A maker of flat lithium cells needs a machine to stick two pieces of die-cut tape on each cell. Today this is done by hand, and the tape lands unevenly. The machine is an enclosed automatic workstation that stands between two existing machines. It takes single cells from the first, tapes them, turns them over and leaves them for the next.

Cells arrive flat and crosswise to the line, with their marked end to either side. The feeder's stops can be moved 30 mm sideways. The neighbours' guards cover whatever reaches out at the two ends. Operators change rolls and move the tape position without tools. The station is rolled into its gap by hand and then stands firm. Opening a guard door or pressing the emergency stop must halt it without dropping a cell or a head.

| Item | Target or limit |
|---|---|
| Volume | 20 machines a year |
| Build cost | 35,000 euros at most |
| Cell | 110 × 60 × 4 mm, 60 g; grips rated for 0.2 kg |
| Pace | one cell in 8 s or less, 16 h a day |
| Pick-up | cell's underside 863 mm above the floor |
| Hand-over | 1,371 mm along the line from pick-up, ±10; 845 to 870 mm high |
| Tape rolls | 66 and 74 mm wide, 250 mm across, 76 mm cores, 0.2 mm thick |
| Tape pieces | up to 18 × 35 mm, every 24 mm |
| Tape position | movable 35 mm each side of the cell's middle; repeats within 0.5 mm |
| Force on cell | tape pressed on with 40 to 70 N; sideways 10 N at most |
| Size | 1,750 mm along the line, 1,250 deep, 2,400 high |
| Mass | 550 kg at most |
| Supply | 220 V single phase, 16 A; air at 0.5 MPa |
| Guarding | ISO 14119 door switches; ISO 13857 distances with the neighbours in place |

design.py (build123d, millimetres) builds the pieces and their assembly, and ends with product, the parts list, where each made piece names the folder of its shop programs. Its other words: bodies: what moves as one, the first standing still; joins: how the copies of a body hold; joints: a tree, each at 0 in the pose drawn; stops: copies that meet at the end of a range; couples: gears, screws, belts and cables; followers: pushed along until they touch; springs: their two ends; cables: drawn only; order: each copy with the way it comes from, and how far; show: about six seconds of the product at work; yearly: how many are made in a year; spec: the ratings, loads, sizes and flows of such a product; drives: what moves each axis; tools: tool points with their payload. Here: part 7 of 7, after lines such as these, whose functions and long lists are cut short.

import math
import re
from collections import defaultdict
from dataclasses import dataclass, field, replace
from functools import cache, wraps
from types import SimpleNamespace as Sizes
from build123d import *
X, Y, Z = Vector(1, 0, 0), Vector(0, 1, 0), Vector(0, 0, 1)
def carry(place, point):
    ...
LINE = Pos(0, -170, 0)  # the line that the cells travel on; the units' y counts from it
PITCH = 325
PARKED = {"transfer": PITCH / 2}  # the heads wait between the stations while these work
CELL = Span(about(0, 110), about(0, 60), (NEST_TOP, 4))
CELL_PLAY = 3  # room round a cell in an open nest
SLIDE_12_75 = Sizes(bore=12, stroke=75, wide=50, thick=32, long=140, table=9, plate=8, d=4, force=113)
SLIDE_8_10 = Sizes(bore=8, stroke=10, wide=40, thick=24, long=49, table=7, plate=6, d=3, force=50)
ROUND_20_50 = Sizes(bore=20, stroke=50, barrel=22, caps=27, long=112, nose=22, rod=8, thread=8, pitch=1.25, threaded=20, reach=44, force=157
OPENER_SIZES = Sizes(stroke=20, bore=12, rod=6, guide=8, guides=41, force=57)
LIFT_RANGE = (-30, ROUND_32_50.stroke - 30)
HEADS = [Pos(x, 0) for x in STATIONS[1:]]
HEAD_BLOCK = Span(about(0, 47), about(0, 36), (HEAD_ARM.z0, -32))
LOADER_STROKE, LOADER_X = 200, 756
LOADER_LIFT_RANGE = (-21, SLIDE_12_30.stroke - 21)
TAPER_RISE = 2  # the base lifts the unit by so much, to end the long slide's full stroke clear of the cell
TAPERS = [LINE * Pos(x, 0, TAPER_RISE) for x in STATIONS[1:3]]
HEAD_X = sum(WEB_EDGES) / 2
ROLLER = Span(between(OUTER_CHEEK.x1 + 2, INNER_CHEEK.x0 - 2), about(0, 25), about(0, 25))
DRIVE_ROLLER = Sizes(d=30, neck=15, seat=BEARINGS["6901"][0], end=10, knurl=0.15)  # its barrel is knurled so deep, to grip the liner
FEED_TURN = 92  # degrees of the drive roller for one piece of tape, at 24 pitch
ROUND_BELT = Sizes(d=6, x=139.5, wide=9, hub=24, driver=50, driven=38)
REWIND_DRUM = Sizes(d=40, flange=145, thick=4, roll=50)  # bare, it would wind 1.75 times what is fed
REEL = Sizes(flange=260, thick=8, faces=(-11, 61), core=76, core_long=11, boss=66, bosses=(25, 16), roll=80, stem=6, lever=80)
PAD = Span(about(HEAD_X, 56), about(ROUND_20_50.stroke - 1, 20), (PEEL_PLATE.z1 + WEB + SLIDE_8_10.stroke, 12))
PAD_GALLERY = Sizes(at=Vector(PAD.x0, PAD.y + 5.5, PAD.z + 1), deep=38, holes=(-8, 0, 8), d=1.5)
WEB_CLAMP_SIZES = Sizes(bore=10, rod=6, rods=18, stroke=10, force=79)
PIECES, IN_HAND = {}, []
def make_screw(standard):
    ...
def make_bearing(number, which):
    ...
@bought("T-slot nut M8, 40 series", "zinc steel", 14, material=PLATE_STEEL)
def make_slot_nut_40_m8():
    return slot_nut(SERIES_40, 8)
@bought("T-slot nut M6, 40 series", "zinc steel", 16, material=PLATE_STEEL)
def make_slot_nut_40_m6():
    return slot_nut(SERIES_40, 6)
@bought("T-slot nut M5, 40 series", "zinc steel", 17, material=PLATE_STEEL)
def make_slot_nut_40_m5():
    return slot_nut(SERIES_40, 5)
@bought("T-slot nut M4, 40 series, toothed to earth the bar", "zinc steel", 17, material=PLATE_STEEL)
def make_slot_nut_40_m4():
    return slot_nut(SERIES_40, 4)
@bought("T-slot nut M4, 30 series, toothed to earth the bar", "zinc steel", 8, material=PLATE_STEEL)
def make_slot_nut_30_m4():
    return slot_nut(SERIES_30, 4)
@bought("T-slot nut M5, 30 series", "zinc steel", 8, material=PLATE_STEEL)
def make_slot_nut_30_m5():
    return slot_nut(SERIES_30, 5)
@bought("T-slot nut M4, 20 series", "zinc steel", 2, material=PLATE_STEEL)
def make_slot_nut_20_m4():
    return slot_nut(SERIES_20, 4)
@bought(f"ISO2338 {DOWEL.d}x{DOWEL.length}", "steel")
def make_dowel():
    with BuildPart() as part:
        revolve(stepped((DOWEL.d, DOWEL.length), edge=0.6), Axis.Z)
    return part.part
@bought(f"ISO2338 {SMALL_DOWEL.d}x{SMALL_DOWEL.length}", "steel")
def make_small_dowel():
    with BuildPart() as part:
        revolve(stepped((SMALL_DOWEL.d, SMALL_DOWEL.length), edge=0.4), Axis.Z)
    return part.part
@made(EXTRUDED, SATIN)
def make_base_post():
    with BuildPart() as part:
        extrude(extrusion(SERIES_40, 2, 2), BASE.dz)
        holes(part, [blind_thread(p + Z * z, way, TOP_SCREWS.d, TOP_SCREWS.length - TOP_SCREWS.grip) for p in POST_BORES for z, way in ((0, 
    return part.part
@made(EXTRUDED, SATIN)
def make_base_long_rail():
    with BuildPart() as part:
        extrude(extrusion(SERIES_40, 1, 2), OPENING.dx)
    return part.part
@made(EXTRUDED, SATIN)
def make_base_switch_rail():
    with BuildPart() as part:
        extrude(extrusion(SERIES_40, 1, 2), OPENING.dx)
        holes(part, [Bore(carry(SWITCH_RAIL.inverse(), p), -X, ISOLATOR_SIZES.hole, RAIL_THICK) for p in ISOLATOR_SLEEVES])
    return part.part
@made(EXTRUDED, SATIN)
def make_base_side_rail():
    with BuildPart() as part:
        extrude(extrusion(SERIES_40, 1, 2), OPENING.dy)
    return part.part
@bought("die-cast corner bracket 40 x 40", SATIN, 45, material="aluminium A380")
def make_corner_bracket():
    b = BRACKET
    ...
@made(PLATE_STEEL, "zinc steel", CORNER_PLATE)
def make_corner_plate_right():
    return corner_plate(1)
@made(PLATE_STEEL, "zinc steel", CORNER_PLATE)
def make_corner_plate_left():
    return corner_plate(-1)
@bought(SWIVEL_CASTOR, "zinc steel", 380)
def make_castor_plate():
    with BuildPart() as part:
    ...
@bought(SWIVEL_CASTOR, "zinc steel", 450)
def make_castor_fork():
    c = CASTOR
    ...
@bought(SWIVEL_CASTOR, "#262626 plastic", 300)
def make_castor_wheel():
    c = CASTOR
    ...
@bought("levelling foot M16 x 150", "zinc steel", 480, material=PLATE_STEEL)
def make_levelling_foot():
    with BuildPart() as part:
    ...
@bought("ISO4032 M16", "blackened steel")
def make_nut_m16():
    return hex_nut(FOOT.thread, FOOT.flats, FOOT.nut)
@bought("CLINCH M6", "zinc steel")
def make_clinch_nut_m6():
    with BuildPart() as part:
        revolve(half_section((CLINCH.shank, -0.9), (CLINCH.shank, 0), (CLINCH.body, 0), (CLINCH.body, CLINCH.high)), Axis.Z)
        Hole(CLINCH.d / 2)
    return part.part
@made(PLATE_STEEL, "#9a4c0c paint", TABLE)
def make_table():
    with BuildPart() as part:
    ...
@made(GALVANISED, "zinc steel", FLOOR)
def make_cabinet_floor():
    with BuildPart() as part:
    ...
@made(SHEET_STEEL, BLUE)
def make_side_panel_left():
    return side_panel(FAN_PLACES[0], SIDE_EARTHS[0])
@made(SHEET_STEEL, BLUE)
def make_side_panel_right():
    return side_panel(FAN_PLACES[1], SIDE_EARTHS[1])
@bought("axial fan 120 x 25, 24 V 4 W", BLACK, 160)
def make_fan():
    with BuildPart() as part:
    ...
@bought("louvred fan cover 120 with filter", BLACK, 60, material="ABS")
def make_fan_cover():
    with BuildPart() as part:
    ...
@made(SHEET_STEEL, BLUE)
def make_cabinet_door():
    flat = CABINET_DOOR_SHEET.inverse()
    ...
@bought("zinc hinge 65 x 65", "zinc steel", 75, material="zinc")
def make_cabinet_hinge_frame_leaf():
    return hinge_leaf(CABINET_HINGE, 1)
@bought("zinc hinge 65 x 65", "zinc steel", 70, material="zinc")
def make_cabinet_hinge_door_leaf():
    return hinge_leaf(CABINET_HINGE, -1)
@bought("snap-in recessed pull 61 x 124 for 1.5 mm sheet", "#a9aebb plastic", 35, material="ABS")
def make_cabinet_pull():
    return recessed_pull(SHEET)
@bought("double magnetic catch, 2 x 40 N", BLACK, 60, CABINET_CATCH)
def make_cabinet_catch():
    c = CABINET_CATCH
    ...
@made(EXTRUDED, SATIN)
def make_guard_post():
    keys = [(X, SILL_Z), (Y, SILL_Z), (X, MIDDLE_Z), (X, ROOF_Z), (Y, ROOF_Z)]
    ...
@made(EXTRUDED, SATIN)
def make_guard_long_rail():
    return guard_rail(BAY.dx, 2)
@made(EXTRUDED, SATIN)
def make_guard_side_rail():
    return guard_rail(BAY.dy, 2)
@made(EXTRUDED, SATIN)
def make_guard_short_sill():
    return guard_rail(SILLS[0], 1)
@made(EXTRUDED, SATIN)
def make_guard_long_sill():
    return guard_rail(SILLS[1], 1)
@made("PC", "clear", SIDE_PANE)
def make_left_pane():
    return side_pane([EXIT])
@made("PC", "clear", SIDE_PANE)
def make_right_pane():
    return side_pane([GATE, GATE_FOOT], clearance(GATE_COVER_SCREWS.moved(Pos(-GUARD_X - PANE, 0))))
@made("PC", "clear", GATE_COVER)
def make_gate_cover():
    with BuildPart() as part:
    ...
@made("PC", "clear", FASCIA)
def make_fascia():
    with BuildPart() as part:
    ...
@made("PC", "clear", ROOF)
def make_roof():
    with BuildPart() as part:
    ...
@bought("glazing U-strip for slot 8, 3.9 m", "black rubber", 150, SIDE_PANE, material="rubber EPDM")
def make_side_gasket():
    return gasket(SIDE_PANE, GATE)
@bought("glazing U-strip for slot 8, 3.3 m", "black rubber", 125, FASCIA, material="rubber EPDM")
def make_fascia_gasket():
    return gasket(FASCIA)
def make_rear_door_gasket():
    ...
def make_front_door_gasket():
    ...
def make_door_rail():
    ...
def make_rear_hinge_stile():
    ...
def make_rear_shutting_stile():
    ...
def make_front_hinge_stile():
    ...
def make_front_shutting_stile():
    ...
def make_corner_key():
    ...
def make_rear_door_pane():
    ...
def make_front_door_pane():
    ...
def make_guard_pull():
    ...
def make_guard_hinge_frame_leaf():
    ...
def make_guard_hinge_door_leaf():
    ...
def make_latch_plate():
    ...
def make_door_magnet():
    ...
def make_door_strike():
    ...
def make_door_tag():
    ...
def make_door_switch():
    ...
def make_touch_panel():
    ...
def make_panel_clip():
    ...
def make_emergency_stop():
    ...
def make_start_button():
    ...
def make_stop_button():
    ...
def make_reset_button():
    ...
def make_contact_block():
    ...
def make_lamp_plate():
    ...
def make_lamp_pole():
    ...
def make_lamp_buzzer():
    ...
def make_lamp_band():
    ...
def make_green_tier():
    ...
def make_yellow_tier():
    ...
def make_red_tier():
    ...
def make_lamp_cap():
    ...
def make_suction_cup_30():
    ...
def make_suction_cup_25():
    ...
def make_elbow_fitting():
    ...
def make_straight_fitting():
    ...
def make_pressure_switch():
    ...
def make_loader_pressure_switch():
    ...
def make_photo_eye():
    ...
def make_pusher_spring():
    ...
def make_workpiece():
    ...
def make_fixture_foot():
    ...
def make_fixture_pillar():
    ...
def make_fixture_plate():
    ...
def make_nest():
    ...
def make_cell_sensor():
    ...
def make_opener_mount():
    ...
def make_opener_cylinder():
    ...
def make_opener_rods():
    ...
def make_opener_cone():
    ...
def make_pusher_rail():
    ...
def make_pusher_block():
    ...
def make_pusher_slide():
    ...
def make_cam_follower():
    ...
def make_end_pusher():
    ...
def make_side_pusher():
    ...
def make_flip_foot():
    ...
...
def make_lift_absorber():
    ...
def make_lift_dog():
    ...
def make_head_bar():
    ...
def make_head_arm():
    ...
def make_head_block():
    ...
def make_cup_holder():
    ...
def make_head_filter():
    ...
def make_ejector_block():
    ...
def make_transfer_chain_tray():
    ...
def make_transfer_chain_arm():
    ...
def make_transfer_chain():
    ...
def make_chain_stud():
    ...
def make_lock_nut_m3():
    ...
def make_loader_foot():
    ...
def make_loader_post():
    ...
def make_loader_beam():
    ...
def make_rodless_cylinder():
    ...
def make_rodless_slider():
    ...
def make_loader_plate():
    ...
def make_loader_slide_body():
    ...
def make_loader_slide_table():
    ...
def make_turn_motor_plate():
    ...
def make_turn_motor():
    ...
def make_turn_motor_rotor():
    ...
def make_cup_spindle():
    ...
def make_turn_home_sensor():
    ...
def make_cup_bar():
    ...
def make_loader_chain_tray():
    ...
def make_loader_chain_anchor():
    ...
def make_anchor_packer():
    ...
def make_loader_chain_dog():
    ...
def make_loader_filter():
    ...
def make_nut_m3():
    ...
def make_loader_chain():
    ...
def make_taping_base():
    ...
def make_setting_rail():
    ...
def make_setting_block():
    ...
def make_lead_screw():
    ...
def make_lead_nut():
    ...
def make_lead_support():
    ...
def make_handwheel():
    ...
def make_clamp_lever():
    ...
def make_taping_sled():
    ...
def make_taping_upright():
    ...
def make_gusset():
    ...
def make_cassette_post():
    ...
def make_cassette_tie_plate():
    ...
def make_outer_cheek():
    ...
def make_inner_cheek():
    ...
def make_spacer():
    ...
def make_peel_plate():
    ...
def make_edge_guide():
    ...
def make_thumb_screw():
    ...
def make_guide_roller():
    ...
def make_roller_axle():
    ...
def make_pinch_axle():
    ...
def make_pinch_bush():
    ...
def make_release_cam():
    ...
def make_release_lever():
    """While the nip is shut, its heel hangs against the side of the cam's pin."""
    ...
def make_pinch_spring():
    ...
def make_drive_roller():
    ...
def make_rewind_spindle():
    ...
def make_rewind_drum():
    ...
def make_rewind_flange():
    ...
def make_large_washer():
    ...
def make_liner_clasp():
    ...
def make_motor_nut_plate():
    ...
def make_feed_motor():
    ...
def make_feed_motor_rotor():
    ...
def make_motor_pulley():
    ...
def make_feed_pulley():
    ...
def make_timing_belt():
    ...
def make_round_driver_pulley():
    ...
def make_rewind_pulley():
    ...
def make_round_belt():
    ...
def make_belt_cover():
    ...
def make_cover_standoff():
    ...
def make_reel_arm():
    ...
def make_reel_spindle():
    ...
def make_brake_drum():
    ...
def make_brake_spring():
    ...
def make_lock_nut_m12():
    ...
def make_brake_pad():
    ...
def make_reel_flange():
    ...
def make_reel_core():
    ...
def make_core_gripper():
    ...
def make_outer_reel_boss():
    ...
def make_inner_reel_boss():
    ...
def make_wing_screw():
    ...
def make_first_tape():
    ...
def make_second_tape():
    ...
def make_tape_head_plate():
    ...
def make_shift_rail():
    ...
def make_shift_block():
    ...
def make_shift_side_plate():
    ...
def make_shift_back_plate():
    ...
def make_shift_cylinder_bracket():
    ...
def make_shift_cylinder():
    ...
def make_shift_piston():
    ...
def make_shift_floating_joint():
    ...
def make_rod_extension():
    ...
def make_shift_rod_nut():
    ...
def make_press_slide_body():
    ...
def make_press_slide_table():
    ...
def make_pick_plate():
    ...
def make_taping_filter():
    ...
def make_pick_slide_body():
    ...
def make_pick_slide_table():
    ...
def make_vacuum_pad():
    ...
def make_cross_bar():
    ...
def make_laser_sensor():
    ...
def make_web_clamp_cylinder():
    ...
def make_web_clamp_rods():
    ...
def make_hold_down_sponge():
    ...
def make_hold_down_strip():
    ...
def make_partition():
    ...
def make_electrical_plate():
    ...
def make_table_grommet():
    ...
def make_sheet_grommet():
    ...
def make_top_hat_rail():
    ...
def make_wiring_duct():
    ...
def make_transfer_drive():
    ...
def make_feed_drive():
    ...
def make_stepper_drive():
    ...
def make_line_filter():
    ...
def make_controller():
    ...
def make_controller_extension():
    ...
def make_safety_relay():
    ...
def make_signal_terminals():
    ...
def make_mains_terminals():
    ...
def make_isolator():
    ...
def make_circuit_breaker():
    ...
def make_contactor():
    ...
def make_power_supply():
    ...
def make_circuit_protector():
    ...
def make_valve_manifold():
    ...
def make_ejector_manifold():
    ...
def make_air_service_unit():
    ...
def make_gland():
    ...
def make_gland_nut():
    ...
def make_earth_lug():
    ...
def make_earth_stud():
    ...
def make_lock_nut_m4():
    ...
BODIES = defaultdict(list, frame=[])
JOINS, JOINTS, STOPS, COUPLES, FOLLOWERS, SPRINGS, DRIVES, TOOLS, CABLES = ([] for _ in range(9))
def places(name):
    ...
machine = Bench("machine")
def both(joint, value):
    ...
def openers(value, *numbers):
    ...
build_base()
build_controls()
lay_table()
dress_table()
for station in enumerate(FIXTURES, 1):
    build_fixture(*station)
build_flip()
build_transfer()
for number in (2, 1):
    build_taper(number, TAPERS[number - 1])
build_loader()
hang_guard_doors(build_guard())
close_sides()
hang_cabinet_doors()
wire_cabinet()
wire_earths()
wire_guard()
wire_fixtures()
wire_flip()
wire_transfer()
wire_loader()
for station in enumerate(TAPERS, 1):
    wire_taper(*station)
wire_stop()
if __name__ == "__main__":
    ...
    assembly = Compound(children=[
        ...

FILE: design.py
        *[place * make_rear_door_gasket() for place in places("Rear door gasket")],  # Rear door gasket
        *[place * make_front_door_gasket() for place in places("Front door gasket")],  # Front door gasket
        *[place * make_door_rail() for place in places("Door rail")],  # Door rail
        *[place * make_rear_hinge_stile() for place in places("Rear hinge stile")],  # Rear hinge stile
        *[place * make_rear_shutting_stile() for place in places("Rear shutting stile")],  # Rear shutting stile
        *[place * make_front_hinge_stile() for place in places("Front hinge stile")],  # Front hinge stile
        *[place * make_front_shutting_stile() for place in places("Front shutting stile")],  # Front shutting stile
        *[place * make_corner_key() for place in places("Corner key")],  # Corner key
        *[place * make_rear_door_pane() for place in places("Rear door pane")],  # Rear door pane
        *[place * make_front_door_pane() for place in places("Front door pane")],  # Front door pane
        *[place * make_guard_pull() for place in places("Guard pull")],  # Guard pull
        *[place * make_guard_hinge_frame_leaf() for place in places("Guard hinge frame leaf")],  # Guard hinge frame leaf
        *[place * make_guard_hinge_door_leaf() for place in places("Guard hinge door leaf")],  # Guard hinge door leaf
        *[place * make_latch_plate() for place in places("Latch plate")],  # Latch plate
        *[place * make_door_magnet() for place in places("Door magnet")],  # Door magnet
        *[place * make_door_strike() for place in places("Door strike")],  # Door strike
        *[place * make_door_tag() for place in places("Door tag")],  # Door tag
        *[place * make_door_switch() for place in places("Door switch")],  # Door switch
        *[place * make_touch_panel() for place in places("Touch panel")],  # Touch panel
        *[place * make_panel_clip() for place in places("Panel clip")],  # Panel clip
        *[place * make_emergency_stop() for place in places("Emergency stop")],  # Emergency stop
        *[place * make_start_button() for place in places("Start button")],  # Start button
        *[place * make_stop_button() for place in places("Stop button")],  # Stop button
        *[place * make_reset_button() for place in places("Reset button")],  # Reset button
        *[place * make_contact_block() for place in places("Contact block")],  # Contact block
        *[place * make_lamp_plate() for place in places("Lamp plate")],  # Lamp plate
        *[place * make_lamp_pole() for place in places("Lamp pole")],  # Lamp pole
        *[place * make_lamp_buzzer() for place in places("Lamp buzzer")],  # Lamp buzzer
        *[place * make_lamp_band() for place in places("Lamp band")],  # Lamp band
        *[place * make_green_tier() for place in places("Green tier")],  # Green tier
        *[place * make_yellow_tier() for place in places("Yellow tier")],  # Yellow tier
        *[place * make_red_tier() for place in places("Red tier")],  # Red tier
        *[place * make_lamp_cap() for place in places("Lamp cap")],  # Lamp cap
        *[place * make_suction_cup_30() for place in places("Suction cup 30")],  # Suction cup 30
        *[place * make_suction_cup_25() for place in places("Suction cup 25")],  # Suction cup 25
        *[place * make_elbow_fitting() for place in places("Elbow fitting")],  # Elbow fitting
        *[place * make_straight_fitting() for place in places("Straight fitting")],  # Straight fitting
        *[place * make_pressure_switch() for place in places("Pressure switch")],  # Pressure switch
        *[place * make_loader_pressure_switch() for place in places("Loader pressure switch")],  # Loader pressure switch
        *[place * make_photo_eye() for place in places("Photo eye")],  # Photo eye
        *[place * make_pusher_spring() for place in places("Pusher spring")],  # Pusher spring
        *[place * make_workpiece() for place in places("Workpiece")],  # Workpiece
        *[place * make_fixture_foot() for place in places("Fixture foot")],  # Fixture foot
        *[place * make_fixture_pillar() for place in places("Fixture pillar")],  # Fixture pillar
        *[place * make_fixture_plate() for place in places("Fixture plate")],  # Fixture plate
        *[place * make_nest() for place in places("Nest")],  # Nest
        *[place * make_cell_sensor() for place in places("Cell sensor")],  # Cell sensor
        *[place * make_opener_mount() for place in places("Opener mount")],  # Opener mount
        *[place * make_opener_cylinder() for place in places("Opener cylinder")],  # Opener cylinder
        *[place * make_opener_rods() for place in places("Opener rods")],  # Opener rods
        *[place * make_opener_cone() for place in places("Opener cone")],  # Opener cone
        *[place * make_pusher_rail() for place in places("Pusher rail")],  # Pusher rail
        *[place * make_pusher_block() for place in places("Pusher block")],  # Pusher block
        *[place * make_pusher_slide() for place in places("Pusher slide")],  # Pusher slide
        *[place * make_cam_follower() for place in places("Cam follower")],  # Cam follower
        *[place * make_end_pusher() for place in places("End pusher")],  # End pusher
        *[place * make_side_pusher() for place in places("Side pusher")],  # Side pusher
        *[place * make_flip_foot() for place in places("Flip foot")],  # Flip foot
        *[place * make_flip_pillar() for place in places("Flip pillar")],  # Flip pillar
        *[place * make_flip_plate() for place in places("Flip plate")],  # Flip plate
        *[place * make_flip_bearing_block() for place in places("Flip bearing block")],  # Flip bearing block
        *[place * make_flip_motor_plate() for place in places("Flip motor plate")],  # Flip motor plate
        *[place * make_flip_motor() for place in places("Flip motor")],  # Flip motor
        *[place * make_flip_motor_rotor() for place in places("Flip motor rotor")],  # Flip motor rotor
        *[place * make_flip_shaft() for place in places("Flip shaft")],  # Flip shaft
        *[place * make_flip_coupling() for place in places("Flip coupling")],  # Flip coupling
        *[place * make_coupling_guard() for place in places("Coupling guard")],  # Coupling guard
        *[place * make_paddle() for place in places("Paddle")],  # Paddle
        *[place * make_paddle_tip() for place in places("Paddle tip")],  # Paddle tip
        *[place * make_paddle_rest() for place in places("Paddle rest")],  # Paddle rest
        *[place * make_flip_flag() for place in places("Flip flag")],  # Flip flag
        *[place * make_home_sensor() for place in places("Home sensor")],  # Home sensor
        *[place * make_shelf_foot() for place in places("Shelf foot")],  # Shelf foot
        *[place * make_shelf_post() for place in places("Shelf post")],  # Shelf post
        *[place * make_exit_shelf() for place in places("Exit shelf")],  # Exit shelf
        *[place * make_transfer_foot() for place in places("Transfer foot")],  # Transfer foot
        *[place * make_transfer_post() for place in places("Transfer post")],  # Transfer post
        *[place * make_tie_rod() for place in places("Tie rod")],  # Tie rod
        *[place * make_transfer_beam() for place in places("Transfer beam")],  # Transfer beam
        *[place * make_module_base() for place in places("Module base")],  # Module base
        *[place * make_module_rail() for place in places("Module rail")],  # Module rail
        *[place * make_module_guide_block() for place in places("Module guide block")],  # Module guide block
        *[place * make_module_bearing_housing() for place in places("Module bearing housing")],  # Module bearing housing
        *[place * make_module_motor_flange() for place in places("Module motor flange")],  # Module motor flange
        *[place * make_module_end_plate() for place in places("Module end plate")],  # Module end plate
        *[place * make_module_cover() for place in places("Module cover")],  # Module cover
        *[place * make_module_carriage() for place in places("Module carriage")],  # Module carriage
        *[place * make_module_ball_nut() for place in places("Module ball nut")],  # Module ball nut
        *[place * make_module_ball_screw() for place in places("Module ball screw")],  # Module ball screw
        *[place * make_module_floating_bearing() for place in places("Module floating bearing")],  # Module floating bearing
        *[place * make_module_angular_bearing_pair() for place in places("Module angular bearing pair")],  # Module angular bearing pair
        *[place * make_module_lock_nut() for place in places("Module lock nut")],  # Module lock nut
        *[place * make_module_coupling() for place in places("Module coupling")],  # Module coupling
        *[place * make_module_bumper() for place in places("Module bumper")],  # Module bumper
        *[place * make_module_limit_sensor() for place in places("Module limit sensor")],  # Module limit sensor
        *[place * make_transfer_motor() for place in places("Transfer motor")],  # Transfer motor
        *[place * make_transfer_motor_rotor() for place in places("Transfer motor rotor")],  # Transfer motor rotor
        *[place * make_carriage_plate() for place in places("Carriage plate")],  # Carriage plate
        *[place * make_lift_rail() for place in places("Lift rail")],  # Lift rail
        *[place * make_lift_block() for place in places("Lift block")],  # Lift block
        *[place * make_lift_plate() for place in places("Lift plate")],  # Lift plate
        *[place * make_lift_bracket() for place in places("Lift bracket")],  # Lift bracket
        *[place * make_lift_cylinder() for place in places("Lift cylinder")],  # Lift cylinder
        *[place * make_lift_piston() for place in places("Lift piston")],  # Lift piston
        *[place * make_lift_floating_joint() for place in places("Lift floating joint")],  # Lift floating joint
        *[place * make_lift_rod_nut() for place in places("Lift rod nut")],  # Lift rod nut
        *[place * make_absorber_block() for place in places("Absorber block")],  # Absorber block
        *[place * make_lift_absorber() for place in places("Lift absorber")],  # Lift absorber
        *[place * make_lift_dog() for place in places("Lift dog")],  # Lift dog
        *[place * make_head_bar() for place in places("Head bar")],  # Head bar
        *[place * make_head_arm() for place in places("Head arm")],  # Head arm
        *[place * make_head_block() for place in places("Head block")],  # Head block
        *[place * make_cup_holder() for place in places("Cup holder")],  # Cup holder
        *[place * make_head_filter() for place in places("Head filter")],  # Head filter
        *[place * make_ejector_block() for place in places("Ejector block")],  # Ejector block
        *[place * make_transfer_chain_tray() for place in places("Transfer chain tray")],  # Transfer chain tray
        *[place * make_transfer_chain_arm() for place in places("Transfer chain arm")],  # Transfer chain arm
        *[place * make_transfer_chain() for place in places("Transfer chain")],  # Transfer chain
        *[place * make_chain_stud() for place in places("Chain stud")],  # Chain stud
        *[place * make_lock_nut_m3() for place in places("Lock nut M3")],  # Lock nut M3
        *[place * make_loader_foot() for place in places("Loader foot")],  # Loader foot
        *[place * make_loader_post() for place in places("Loader post")],  # Loader post
        *[place * make_loader_beam() for place in places("Loader beam")],  # Loader beam
        *[place * make_rodless_cylinder() for place in places("Rodless cylinder")],  # Rodless cylinder
        *[place * make_rodless_slider() for place in places("Rodless slider")],  # Rodless slider
        *[place * make_loader_plate() for place in places("Loader plate")],  # Loader plate
        *[place * make_loader_slide_body() for place in places("Loader slide body")],  # Loader slide body

        *[place * make_loader_slide_table() for place in places("Loader slide table")],  # Loader slide table
        *[place * make_turn_motor_plate() for place in places("Turn motor plate")],  # Turn motor plate
        *[place * make_turn_motor() for place in places("Turn motor")],  # Turn motor
        *[place * make_turn_motor_rotor() for place in places("Turn motor rotor")],  # Turn motor rotor
        *[place * make_cup_spindle() for place in places("Cup spindle")],  # Cup spindle
        *[place * make_turn_home_sensor() for place in places("Turn home sensor")],  # Turn home sensor
        *[place * make_cup_bar() for place in places("Cup bar")],  # Cup bar
        *[place * make_loader_chain_tray() for place in places("Loader chain tray")],  # Loader chain tray
        *[place * make_loader_chain_anchor() for place in places("Loader chain anchor")],  # Loader chain anchor
        *[place * make_anchor_packer() for place in places("Anchor packer")],  # Anchor packer
        *[place * make_loader_chain_dog() for place in places("Loader chain dog")],  # Loader chain dog
        *[place * make_loader_filter() for place in places("Loader filter")],  # Loader filter
        *[place * make_nut_m3() for place in places("Nut M3")],  # Nut M3
        *[place * make_loader_chain() for place in places("Loader chain")],  # Loader chain
        *[place * make_taping_base() for place in places("Taping base")],  # Taping base
        *[place * make_setting_rail() for place in places("Setting rail")],  # Setting rail
        *[place * make_setting_block() for place in places("Setting block")],  # Setting block
        *[place * make_lead_screw() for place in places("Lead screw")],  # Lead screw
        *[place * make_lead_nut() for place in places("Lead nut")],  # Lead nut
        *[place * make_lead_support() for place in places("Lead support")],  # Lead support
        *[place * make_handwheel() for place in places("Handwheel")],  # Handwheel
        *[place * make_clamp_lever() for place in places("Clamp lever")],  # Clamp lever
        *[place * make_taping_sled() for place in places("Taping sled")],  # Taping sled
        *[place * make_taping_upright() for place in places("Taping upright")],  # Taping upright
        *[place * make_gusset() for place in places("Gusset")],  # Gusset
        *[place * make_cassette_post() for place in places("Cassette post")],  # Cassette post
        *[place * make_cassette_tie_plate() for place in places("Cassette tie plate")],  # Cassette tie plate
        *[place * make_outer_cheek() for place in places("Outer cheek")],  # Outer cheek
        *[place * make_inner_cheek() for place in places("Inner cheek")],  # Inner cheek
        *[place * make_spacer() for place in places("Spacer")],  # Spacer
        *[place * make_peel_plate() for place in places("Peel plate")],  # Peel plate
        *[place * make_edge_guide() for place in places("Edge guide")],  # Edge guide
        *[place * make_thumb_screw() for place in places("Thumb screw")],  # Thumb screw
        *[place * make_guide_roller() for place in places("Guide roller")],  # Guide roller
        *[place * make_roller_axle() for place in places("Roller axle")],  # Roller axle
        *[place * make_pinch_axle() for place in places("Pinch axle")],  # Pinch axle
        *[place * make_pinch_bush() for place in places("Pinch bush")],  # Pinch bush
        *[place * make_release_cam() for place in places("Release cam")],  # Release cam
        *[place * make_release_lever() for place in places("Release lever")],  # Release lever
        *[place * make_pinch_spring() for place in places("Pinch spring")],  # Pinch spring
        *[place * make_drive_roller() for place in places("Drive roller")],  # Drive roller
        *[place * make_rewind_spindle() for place in places("Rewind spindle")],  # Rewind spindle
        *[place * make_rewind_drum() for place in places("Rewind drum")],  # Rewind drum
        *[place * make_rewind_flange() for place in places("Rewind flange")],  # Rewind flange
        *[place * make_large_washer() for place in places("Large washer")],  # Large washer
        *[place * make_liner_clasp() for place in places("Liner clasp")],  # Liner clasp
        *[place * make_motor_nut_plate() for place in places("Motor nut plate")],  # Motor nut plate
        *[place * make_feed_motor() for place in places("Feed motor")],  # Feed motor
        *[place * make_feed_motor_rotor() for place in places("Feed motor rotor")],  # Feed motor rotor
        *[place * make_motor_pulley() for place in places("Motor pulley")],  # Motor pulley
        *[place * make_feed_pulley() for place in places("Feed pulley")],  # Feed pulley
        *[place * make_timing_belt() for place in places("Timing belt")],  # Timing belt
        *[place * make_round_driver_pulley() for place in places("Round driver pulley")],  # Round driver pulley
        *[place * make_rewind_pulley() for place in places("Rewind pulley")],  # Rewind pulley
        *[place * make_round_belt() for place in places("Round belt")],  # Round belt
        *[place * make_belt_cover() for place in places("Belt cover")],  # Belt cover
        *[place * make_cover_standoff() for place in places("Cover standoff")],  # Cover standoff
        *[place * make_reel_arm() for place in places("Reel arm")],  # Reel arm
        *[place * make_reel_spindle() for place in places("Reel spindle")],  # Reel spindle
        *[place * make_brake_drum() for place in places("Brake drum")],  # Brake drum
        *[place * make_brake_spring() for place in places("Brake spring")],  # Brake spring
        *[place * make_lock_nut_m12() for place in places("Lock nut M12")],  # Lock nut M12
        *[place * make_brake_pad() for place in places("Brake pad")],  # Brake pad
        *[place * make_reel_flange() for place in places("Reel flange")],  # Reel flange
        *[place * make_reel_core() for place in places("Reel core")],  # Reel core
        *[place * make_core_gripper() for place in places("Core gripper")],  # Core gripper
        *[place * make_outer_reel_boss() for place in places("Outer reel boss")],  # Outer reel boss
        *[place * make_inner_reel_boss() for place in places("Inner reel boss")],  # Inner reel boss
        *[place * make_wing_screw() for place in places("Wing screw")],  # Wing screw
        *[place * make_first_tape() for place in places("First tape")],  # First tape
        *[place * make_second_tape() for place in places("Second tape")],  # Second tape
        *[place * make_tape_head_plate() for place in places("Tape head plate")],  # Tape head plate
        *[place * make_shift_rail() for place in places("Shift rail")],  # Shift rail
        *[place * make_shift_block() for place in places("Shift block")],  # Shift block
        *[place * make_shift_side_plate() for place in places("Shift side plate")],  # Shift side plate
        *[place * make_shift_back_plate() for place in places("Shift back plate")],  # Shift back plate
        *[place * make_shift_cylinder_bracket() for place in places("Shift cylinder bracket")],  # Shift cylinder bracket
        *[place * make_shift_cylinder() for place in places("Shift cylinder")],  # Shift cylinder
        *[place * make_shift_piston() for place in places("Shift piston")],  # Shift piston
        *[place * make_shift_floating_joint() for place in places("Shift floating joint")],  # Shift floating joint
        *[place * make_rod_extension() for place in places("Rod extension")],  # Rod extension
        *[place * make_shift_rod_nut() for place in places("Shift rod nut")],  # Shift rod nut
        *[place * make_press_slide_body() for place in places("Press slide body")],  # Press slide body
        *[place * make_press_slide_table() for place in places("Press slide table")],  # Press slide table
        *[place * make_pick_plate() for place in places("Pick plate")],  # Pick plate
        *[place * make_taping_filter() for place in places("Taping filter")],  # Taping filter
        *[place * make_pick_slide_body() for place in places("Pick slide body")],  # Pick slide body
        *[place * make_pick_slide_table() for place in places("Pick slide table")],  # Pick slide table
        *[place * make_vacuum_pad() for place in places("Vacuum pad")],  # Vacuum pad
        *[place * make_cross_bar() for place in places("Cross bar")],  # Cross bar
        *[place * make_laser_sensor() for place in places("Laser sensor")],  # Laser sensor
        *[place * make_web_clamp_cylinder() for place in places("Web clamp cylinder")],  # Web clamp cylinder
        *[place * make_web_clamp_rods() for place in places("Web clamp rods")],  # Web clamp rods
        *[place * make_hold_down_sponge() for place in places("Hold down sponge")],  # Hold down sponge
        *[place * make_hold_down_strip() for place in places("Hold down strip")],  # Hold down strip
        *[place * make_partition() for place in places("Partition")],  # Partition
        *[place * make_electrical_plate() for place in places("Electrical plate")],  # Electrical plate
        *[place * make_table_grommet() for place in places("Table grommet")],  # Table grommet
        *[place * make_sheet_grommet() for place in places("Sheet grommet")],  # Sheet grommet
        *[place * make_top_hat_rail() for place in places("Top hat rail")],  # Top hat rail
        *[place * make_wiring_duct() for place in places("Wiring duct")],  # Wiring duct
        *[place * make_transfer_drive() for place in places("Transfer drive")],  # Transfer drive
        *[place * make_feed_drive() for place in places("Feed drive")],  # Feed drive
        *[place * make_stepper_drive() for place in places("Stepper drive")],  # Stepper drive
        *[place * make_line_filter() for place in places("Line filter")],  # Line filter
        *[place * make_controller() for place in places("Controller")],  # Controller
        *[place * make_controller_extension() for place in places("Controller extension")],  # Controller extension
        *[place * make_safety_relay() for place in places("Safety relay")],  # Safety relay
        *[place * make_signal_terminals() for place in places("Signal terminals")],  # Signal terminals
        *[place * make_mains_terminals() for place in places("Mains terminals")],  # Mains terminals
        *[place * make_isolator() for place in places("Isolator")],  # Isolator
        *[place * make_circuit_breaker() for place in places("Circuit breaker")],  # Circuit breaker
        *[place * make_contactor() for place in places("Contactor")],  # Contactor
        *[place * make_power_supply() for place in places("Power supply")],  # Power supply
        *[place * make_circuit_protector() for place in places("Circuit protector")],  # Circuit protector
        *[place * make_valve_manifold() for place in places("Valve manifold")],  # Valve manifold
        *[place * make_ejector_manifold() for place in places("Ejector manifold")],  # Ejector manifold
        *[place * make_air_service_unit() for place in places("Air service unit")],  # Air service unit
        *[place * make_gland() for place in places("Gland")],  # Gland
        *[place * make_gland_nut() for place in places("Gland nut")],  # Gland nut
        *[place * make_earth_lug() for place in places("Earth lug")],  # Earth lug
        *[place * make_earth_stud() for place in places("Earth stud")],  # Earth stud
        *[place * make_lock_nut_m4() for place in places("Lock nut M4")],  # Lock nut M4
        *[place * make_screw("ISO4762 M8x16") for place in places("Cap screw M8x16")],  # Cap screw M8x16
        *[place * make_screw("ISO10642 M8x35") for place in places("Countersunk screw M8x35")],  # Countersunk screw M8x35
        *[place * make_screw("ISO7380 M8x16") for place in places("Button screw M8x16")],  # Button screw M8x16
        *[place * make_screw("ISO7380 M5x12") for place in places("Button screw M5x12")],  # Button screw M5x12
        *[place * make_screw("ISO10642 M4x20") for place in places("Countersunk screw M4x20")],  # Countersunk screw M4x20
        *[place * make_screw("ISO7380 M4x6") for place in places("Button screw M4x6")],  # Button screw M4x6
        *[place * make_screw("ISO7380 M6x10") for place in places("Button screw M6x10")],  # Button screw M6x10
        *[place * make_screw("ISO4762 M6x35") for place in places("Cap screw M6x35")],  # Cap screw M6x35
        *[place * make_screw("ISO7380 M4x10") for place in places("Button screw M4x10")],  # Button screw M4x10
        *[place * make_screw("ISO7380 M5x16") for place in places("Button screw M5x16")],  # Button screw M5x16
        *[place * make_screw("ISO7380 M6x8") for place in places("Button screw M6x8")],  # Button screw M6x8
        *[place * make_screw("ISO10642 M8x40") for place in places("Countersunk screw M8x40")],  # Countersunk screw M8x40
        *[place * make_screw("ISO7380 M4x8") for place in places("Button screw M4x8")],  # Button screw M4x8
        *[place * make_screw("ISO4762 M4x16") for place in places("Cap screw M4x16")],  # Cap screw M4x16
        *[place * make_screw("ISO4762 M5x35") for place in places("Cap screw M5x35")],  # Cap screw M5x35
        *[place * make_screw("ISO4762 M3x10") for place in places("Cap screw M3x10")],  # Cap screw M3x10
        *[place * make_screw("ISO4762 M3x20") for place in places("Cap screw M3x20")],  # Cap screw M3x20
        *[place * make_screw("ISO4762 M6x20") for place in places("Cap screw M6x20")],  # Cap screw M6x20
        *[place * make_screw("ISO4762 M4x12") for place in places("Cap screw M4x12")],  # Cap screw M4x12
        *[place * make_screw("ISO10642 M3x10") for place in places("Countersunk screw M3x10")],  # Countersunk screw M3x10
        *[place * make_screw("ISO4026 M8x8") for place in places("Set screw M8x8")],  # Set screw M8x8
        *[place * make_screw("ISO4762 M6x25") for place in places("Cap screw M6x25")],  # Cap screw M6x25
        *[place * make_screw("ISO4026 M5x6") for place in places("Set screw M5x6")],  # Set screw M5x6
        *[place * make_bearing("6000", "outer") for place in places("Bearing 6000 outer ring")],  # Bearing 6000 outer ring
        *[place * make_bearing("6000", "inner") for place in places("Bearing 6000 inner ring")],  # Bearing 6000 inner ring
        *[place * make_screw("ISO4762 M5x12") for place in places("Cap screw M5x12")],  # Cap screw M5x12
        *[place * make_screw("ISO4026 M4x6") for place in places("Set screw M4x6")],  # Set screw M4x6
        *[place * make_screw("ISO7380 M3x8") for place in places("Button screw M3x8")],  # Button screw M3x8
        *[place * make_screw("ISO4762 M3x16") for place in places("Cap screw M3x16")],  # Cap screw M3x16
        *[place * make_screw("ISO10642 M5x25") for place in places("Countersunk screw M5x25")],  # Countersunk screw M5x25
        *[place * make_screw("ISO4762 M5x20") for place in places("Cap screw M5x20")],  # Cap screw M5x20
        *[place * make_screw("ISO4762 M3x12") for place in places("Cap screw M3x12")],  # Cap screw M3x12
        *[place * make_screw("ISO4762 M4x8") for place in places("Cap screw M4x8")],  # Cap screw M4x8
        *[place * make_screw("ISO4762 M8x30") for place in places("Cap screw M8x30")],  # Cap screw M8x30
        *[place * make_screw("ISO4762 M8x20") for place in places("Cap screw M8x20")],  # Cap screw M8x20
        *[place * make_screw("ISO4762 M5x25") for place in places("Cap screw M5x25")],  # Cap screw M5x25
        *[place * make_bearing("6901", "outer") for place in places("Bearing 6901 outer ring")],  # Bearing 6901 outer ring
        *[place * make_bearing("6901", "inner") for place in places("Bearing 6901 inner ring")],  # Bearing 6901 inner ring
        *[place * make_bearing("F6002", "outer") for place in places("Bearing F6002 outer ring")],  # Bearing F6002 outer ring
        *[place * make_bearing("F6002", "inner") for place in places("Bearing F6002 inner ring")],  # Bearing F6002 inner ring
        *[place * make_screw("ISO4762 M4x20") for place in places("Cap screw M4x20")],  # Cap screw M4x20
        *[place * make_bearing("688", "outer") for place in places("Bearing 688 outer ring")],  # Bearing 688 outer ring
        *[place * make_bearing("688", "inner") for place in places("Bearing 688 inner ring")],  # Bearing 688 inner ring
        *[place * make_screw("ISO4762 M6x45") for place in places("Cap screw M6x45")],  # Cap screw M6x45
        *[place * make_screw("ISO7380 M3x10") for place in places("Button screw M3x10")],  # Button screw M3x10
        *[place * make_screw("ISO4762 M3x8") for place in places("Cap screw M3x8")],  # Cap screw M3x8
        *[place * make_bearing("F6801", "outer") for place in places("Bearing F6801 outer ring")],  # Bearing F6801 outer ring
        *[place * make_bearing("F6801", "inner") for place in places("Bearing F6801 inner ring")],  # Bearing F6801 inner ring
        *[place * make_screw("ISO4026 M6x16") for place in places("Set screw M6x16")],  # Set screw M6x16
        *[place * make_screw("ISO4762 M5x45") for place in places("Cap screw M5x45")],  # Cap screw M5x45
        *[place * make_screw("ISO7380 M8x20") for place in places("Button screw M8x20")],  # Button screw M8x20
        *[place * make_screw("ISO10642 M4x25") for place in places("Countersunk screw M4x25")],  # Countersunk screw M4x25
        *[place * make_screw("ISO7380 M5x10") for place in places("Button screw M5x10")],  # Button screw M5x10
        *[place * make_screw("ISO4762 M4x10") for place in places("Cap screw M4x10")],  # Cap screw M4x10
        *[place * make_screw("ISO10642 M5x12") for place in places("Countersunk screw M5x12")],  # Countersunk screw M5x12
        *[place * make_screw("ISO10642 M4x16") for place in places("Countersunk screw M4x16")],  # Countersunk screw M4x16
        *[place * make_screw("ISO7380 M4x16") for place in places("Button screw M4x16")],  # Button screw M4x16
        *[place * make_screw("ISO4762 M5x30") for place in places("Cap screw M5x30")],  # Cap screw M5x30
        *[place * make_screw("ISO10642 M6x14") for place in places("Countersunk screw M6x14")],  # Countersunk screw M6x14
    ])

product = {
    "name": "Enclosed cell taping workstation",
    "yearly": 20,

    "pieces": {name: piece.entry for name, piece in PIECES.items()},
    "bodies": BODIES,
    "joins": JOINS,
    "joints": JOINTS,
    "stops": STOPS,
    "couples": COUPLES,
    "followers": FOLLOWERS,
    "springs": SPRINGS,
    "drives": DRIVES,
    "tools": TOOLS,
    # 220 V, 16 A: cord through the floor's gland, isolator on the front rail, breaker, line filter, mains terminals; from there earth to the plate, table, frame, guard and each sheet of the cabinet.
    #   Through two contactors in series: transfer drive (1.6 A, 5 A peak) and two feed drives (2.6 A, 8 A peak), each with a power (orange) and an encoder (green) lead to its motor.
    # 24 V, 10 A, from the power supply through the circuit protector to the signal terminals: PLC and touch panel 1.1 A (cut at 2), valves and ejectors 1.9 A (at 3), sensors, door switches, lamp and fans 1.3 A (at 2).
    #   Through its 6 A channel and the safety relay: the stepper drives of the flip (3 A, and 0.2 A from its brake output) and the loader's turn (1.5 A, through the loader's chain), the contactors' coils and the dump valve.
    # The emergency stop and the four door switches, on two channels each, the reset button and the contactors' mirror contacts are the safety relay's inputs.
    #   It orders the servo drives to stop, drops the stepper drives, which sets the flip's brake, dumps the air of every cylinder, and drops the contactors 0.2 s later; pilot check blocks keep the heads up. Only the ejectors keep their air.
    #   After a reset the soft start fills the empty cylinders slowly, so that they creep to their ends.
    # Sensors, vacuum and reed switches, and the start and stop buttons reach the PLC's inputs through the signal terminals (grey); the touch panel has its own multicore.
    # Air, 0.5 MPa: hose through the floor's gland, service unit, valve manifold, two tubes (blue) to each cylinder; ejectors, switches and filters to cups and pads (white).
    "cables": CABLES,
    "order": machine.steps,
    "show": [
        {"move": {"lift": LIFT_RANGE[1], "loader lift": LOADER_LIFT_RANGE[0], "loader turn": 90, **both("head pick", SLIDE_8_10.stroke), **openers(-OPENER_SIZES.stroke, 2, 3)}, "seconds": 0.4},
        {"move": {**PARKED, "loader lift": LOADER_LIFT_RANGE[1], **both("tape feed", FEED_TURN), **both("reel", FEED_TURN * DRIVE_ROLLER.d / REEL.roll),
                  **both("entry roller", -FEED_TURN * DRIVE_ROLLER.d / ROLLER.dz), **both("return roller", FEED_TURN * DRIVE_ROLLER.d / ROLLER.dz),
                  **both("rewind slip", FEED_TURN * (DRIVE_ROLLER.d / REWIND_DRUM.roll - ROUND_BELT.driver / ROUND_BELT.driven))}, "seconds": 0.5},
        {"move": {"loader turn": 0, **both("head pick", 0), **both("web clamp", WEB_CLAMP_SIZES.stroke)}, "seconds": 0.4},
        {"move": {**both("head shift", ROUND_20_50.stroke), "loader traverse": -LOADER_STROKE, "flip": 180}, "seconds": 0.9},
        {"move": {**both("head press", SLIDE_12_75.stroke), **both("head pick", PAD.z0 + TAPER_RISE - SLIDE_12_75.stroke - CELL.z1), "loader lift": LOADER_LIFT_RANGE[0]}, "seconds": 0.5},
        {"move": {**both("head press", 0), **both("head pick", 0), "loader lift": LOADER_LIFT_RANGE[1], **openers(-OPENER_SIZES.stroke, 1)}, "seconds": 0.4},
        {"move": {**both("head shift", 0), **both("web clamp", 0), "loader traverse": 0, "flip": 0}, "seconds": 0.9},
        {"move": {"transfer": PITCH}, "seconds": 0.4},
        {"move": {"lift": LIFT_RANGE[0], **openers(0, 1, 2, 3)}, "seconds": 0.4},
        {"move": {"lift": LIFT_RANGE[1]}, "seconds": 0.4},
        {"move": {"transfer": CELL_PLAY / 2}, "seconds": 0.6},
        {"move": {"lift": LIFT_RANGE[0]}, "seconds": 0.4},
    ],
    # The two flows are suction, 0.6 bar under the room's pressure
    "spec": {"size": [1547, None, 2172], "grams": 430000, "volts": 220, "watts": 1500, "flows": [
        {"of": "air", "bar": 0.6, "in": carry(LINE * HEADS[0], (HEAD_BLOCK.x0 + 10, 0, HEAD_BLOCK.z)), "out": carry(LINE * HEADS[0], Z * (HEAD_BLOCK.z0 - 5)), "bore": 2},
        {"of": "air", "bar": 0.6, "in": carry(TAPERS[0], PAD_GALLERY.at + X * 10), "out": carry(TAPERS[0], (HEAD_X, PAD_GALLERY.at.Y, PAD.z0 + 1)), "bore": 1},
    ]},
}
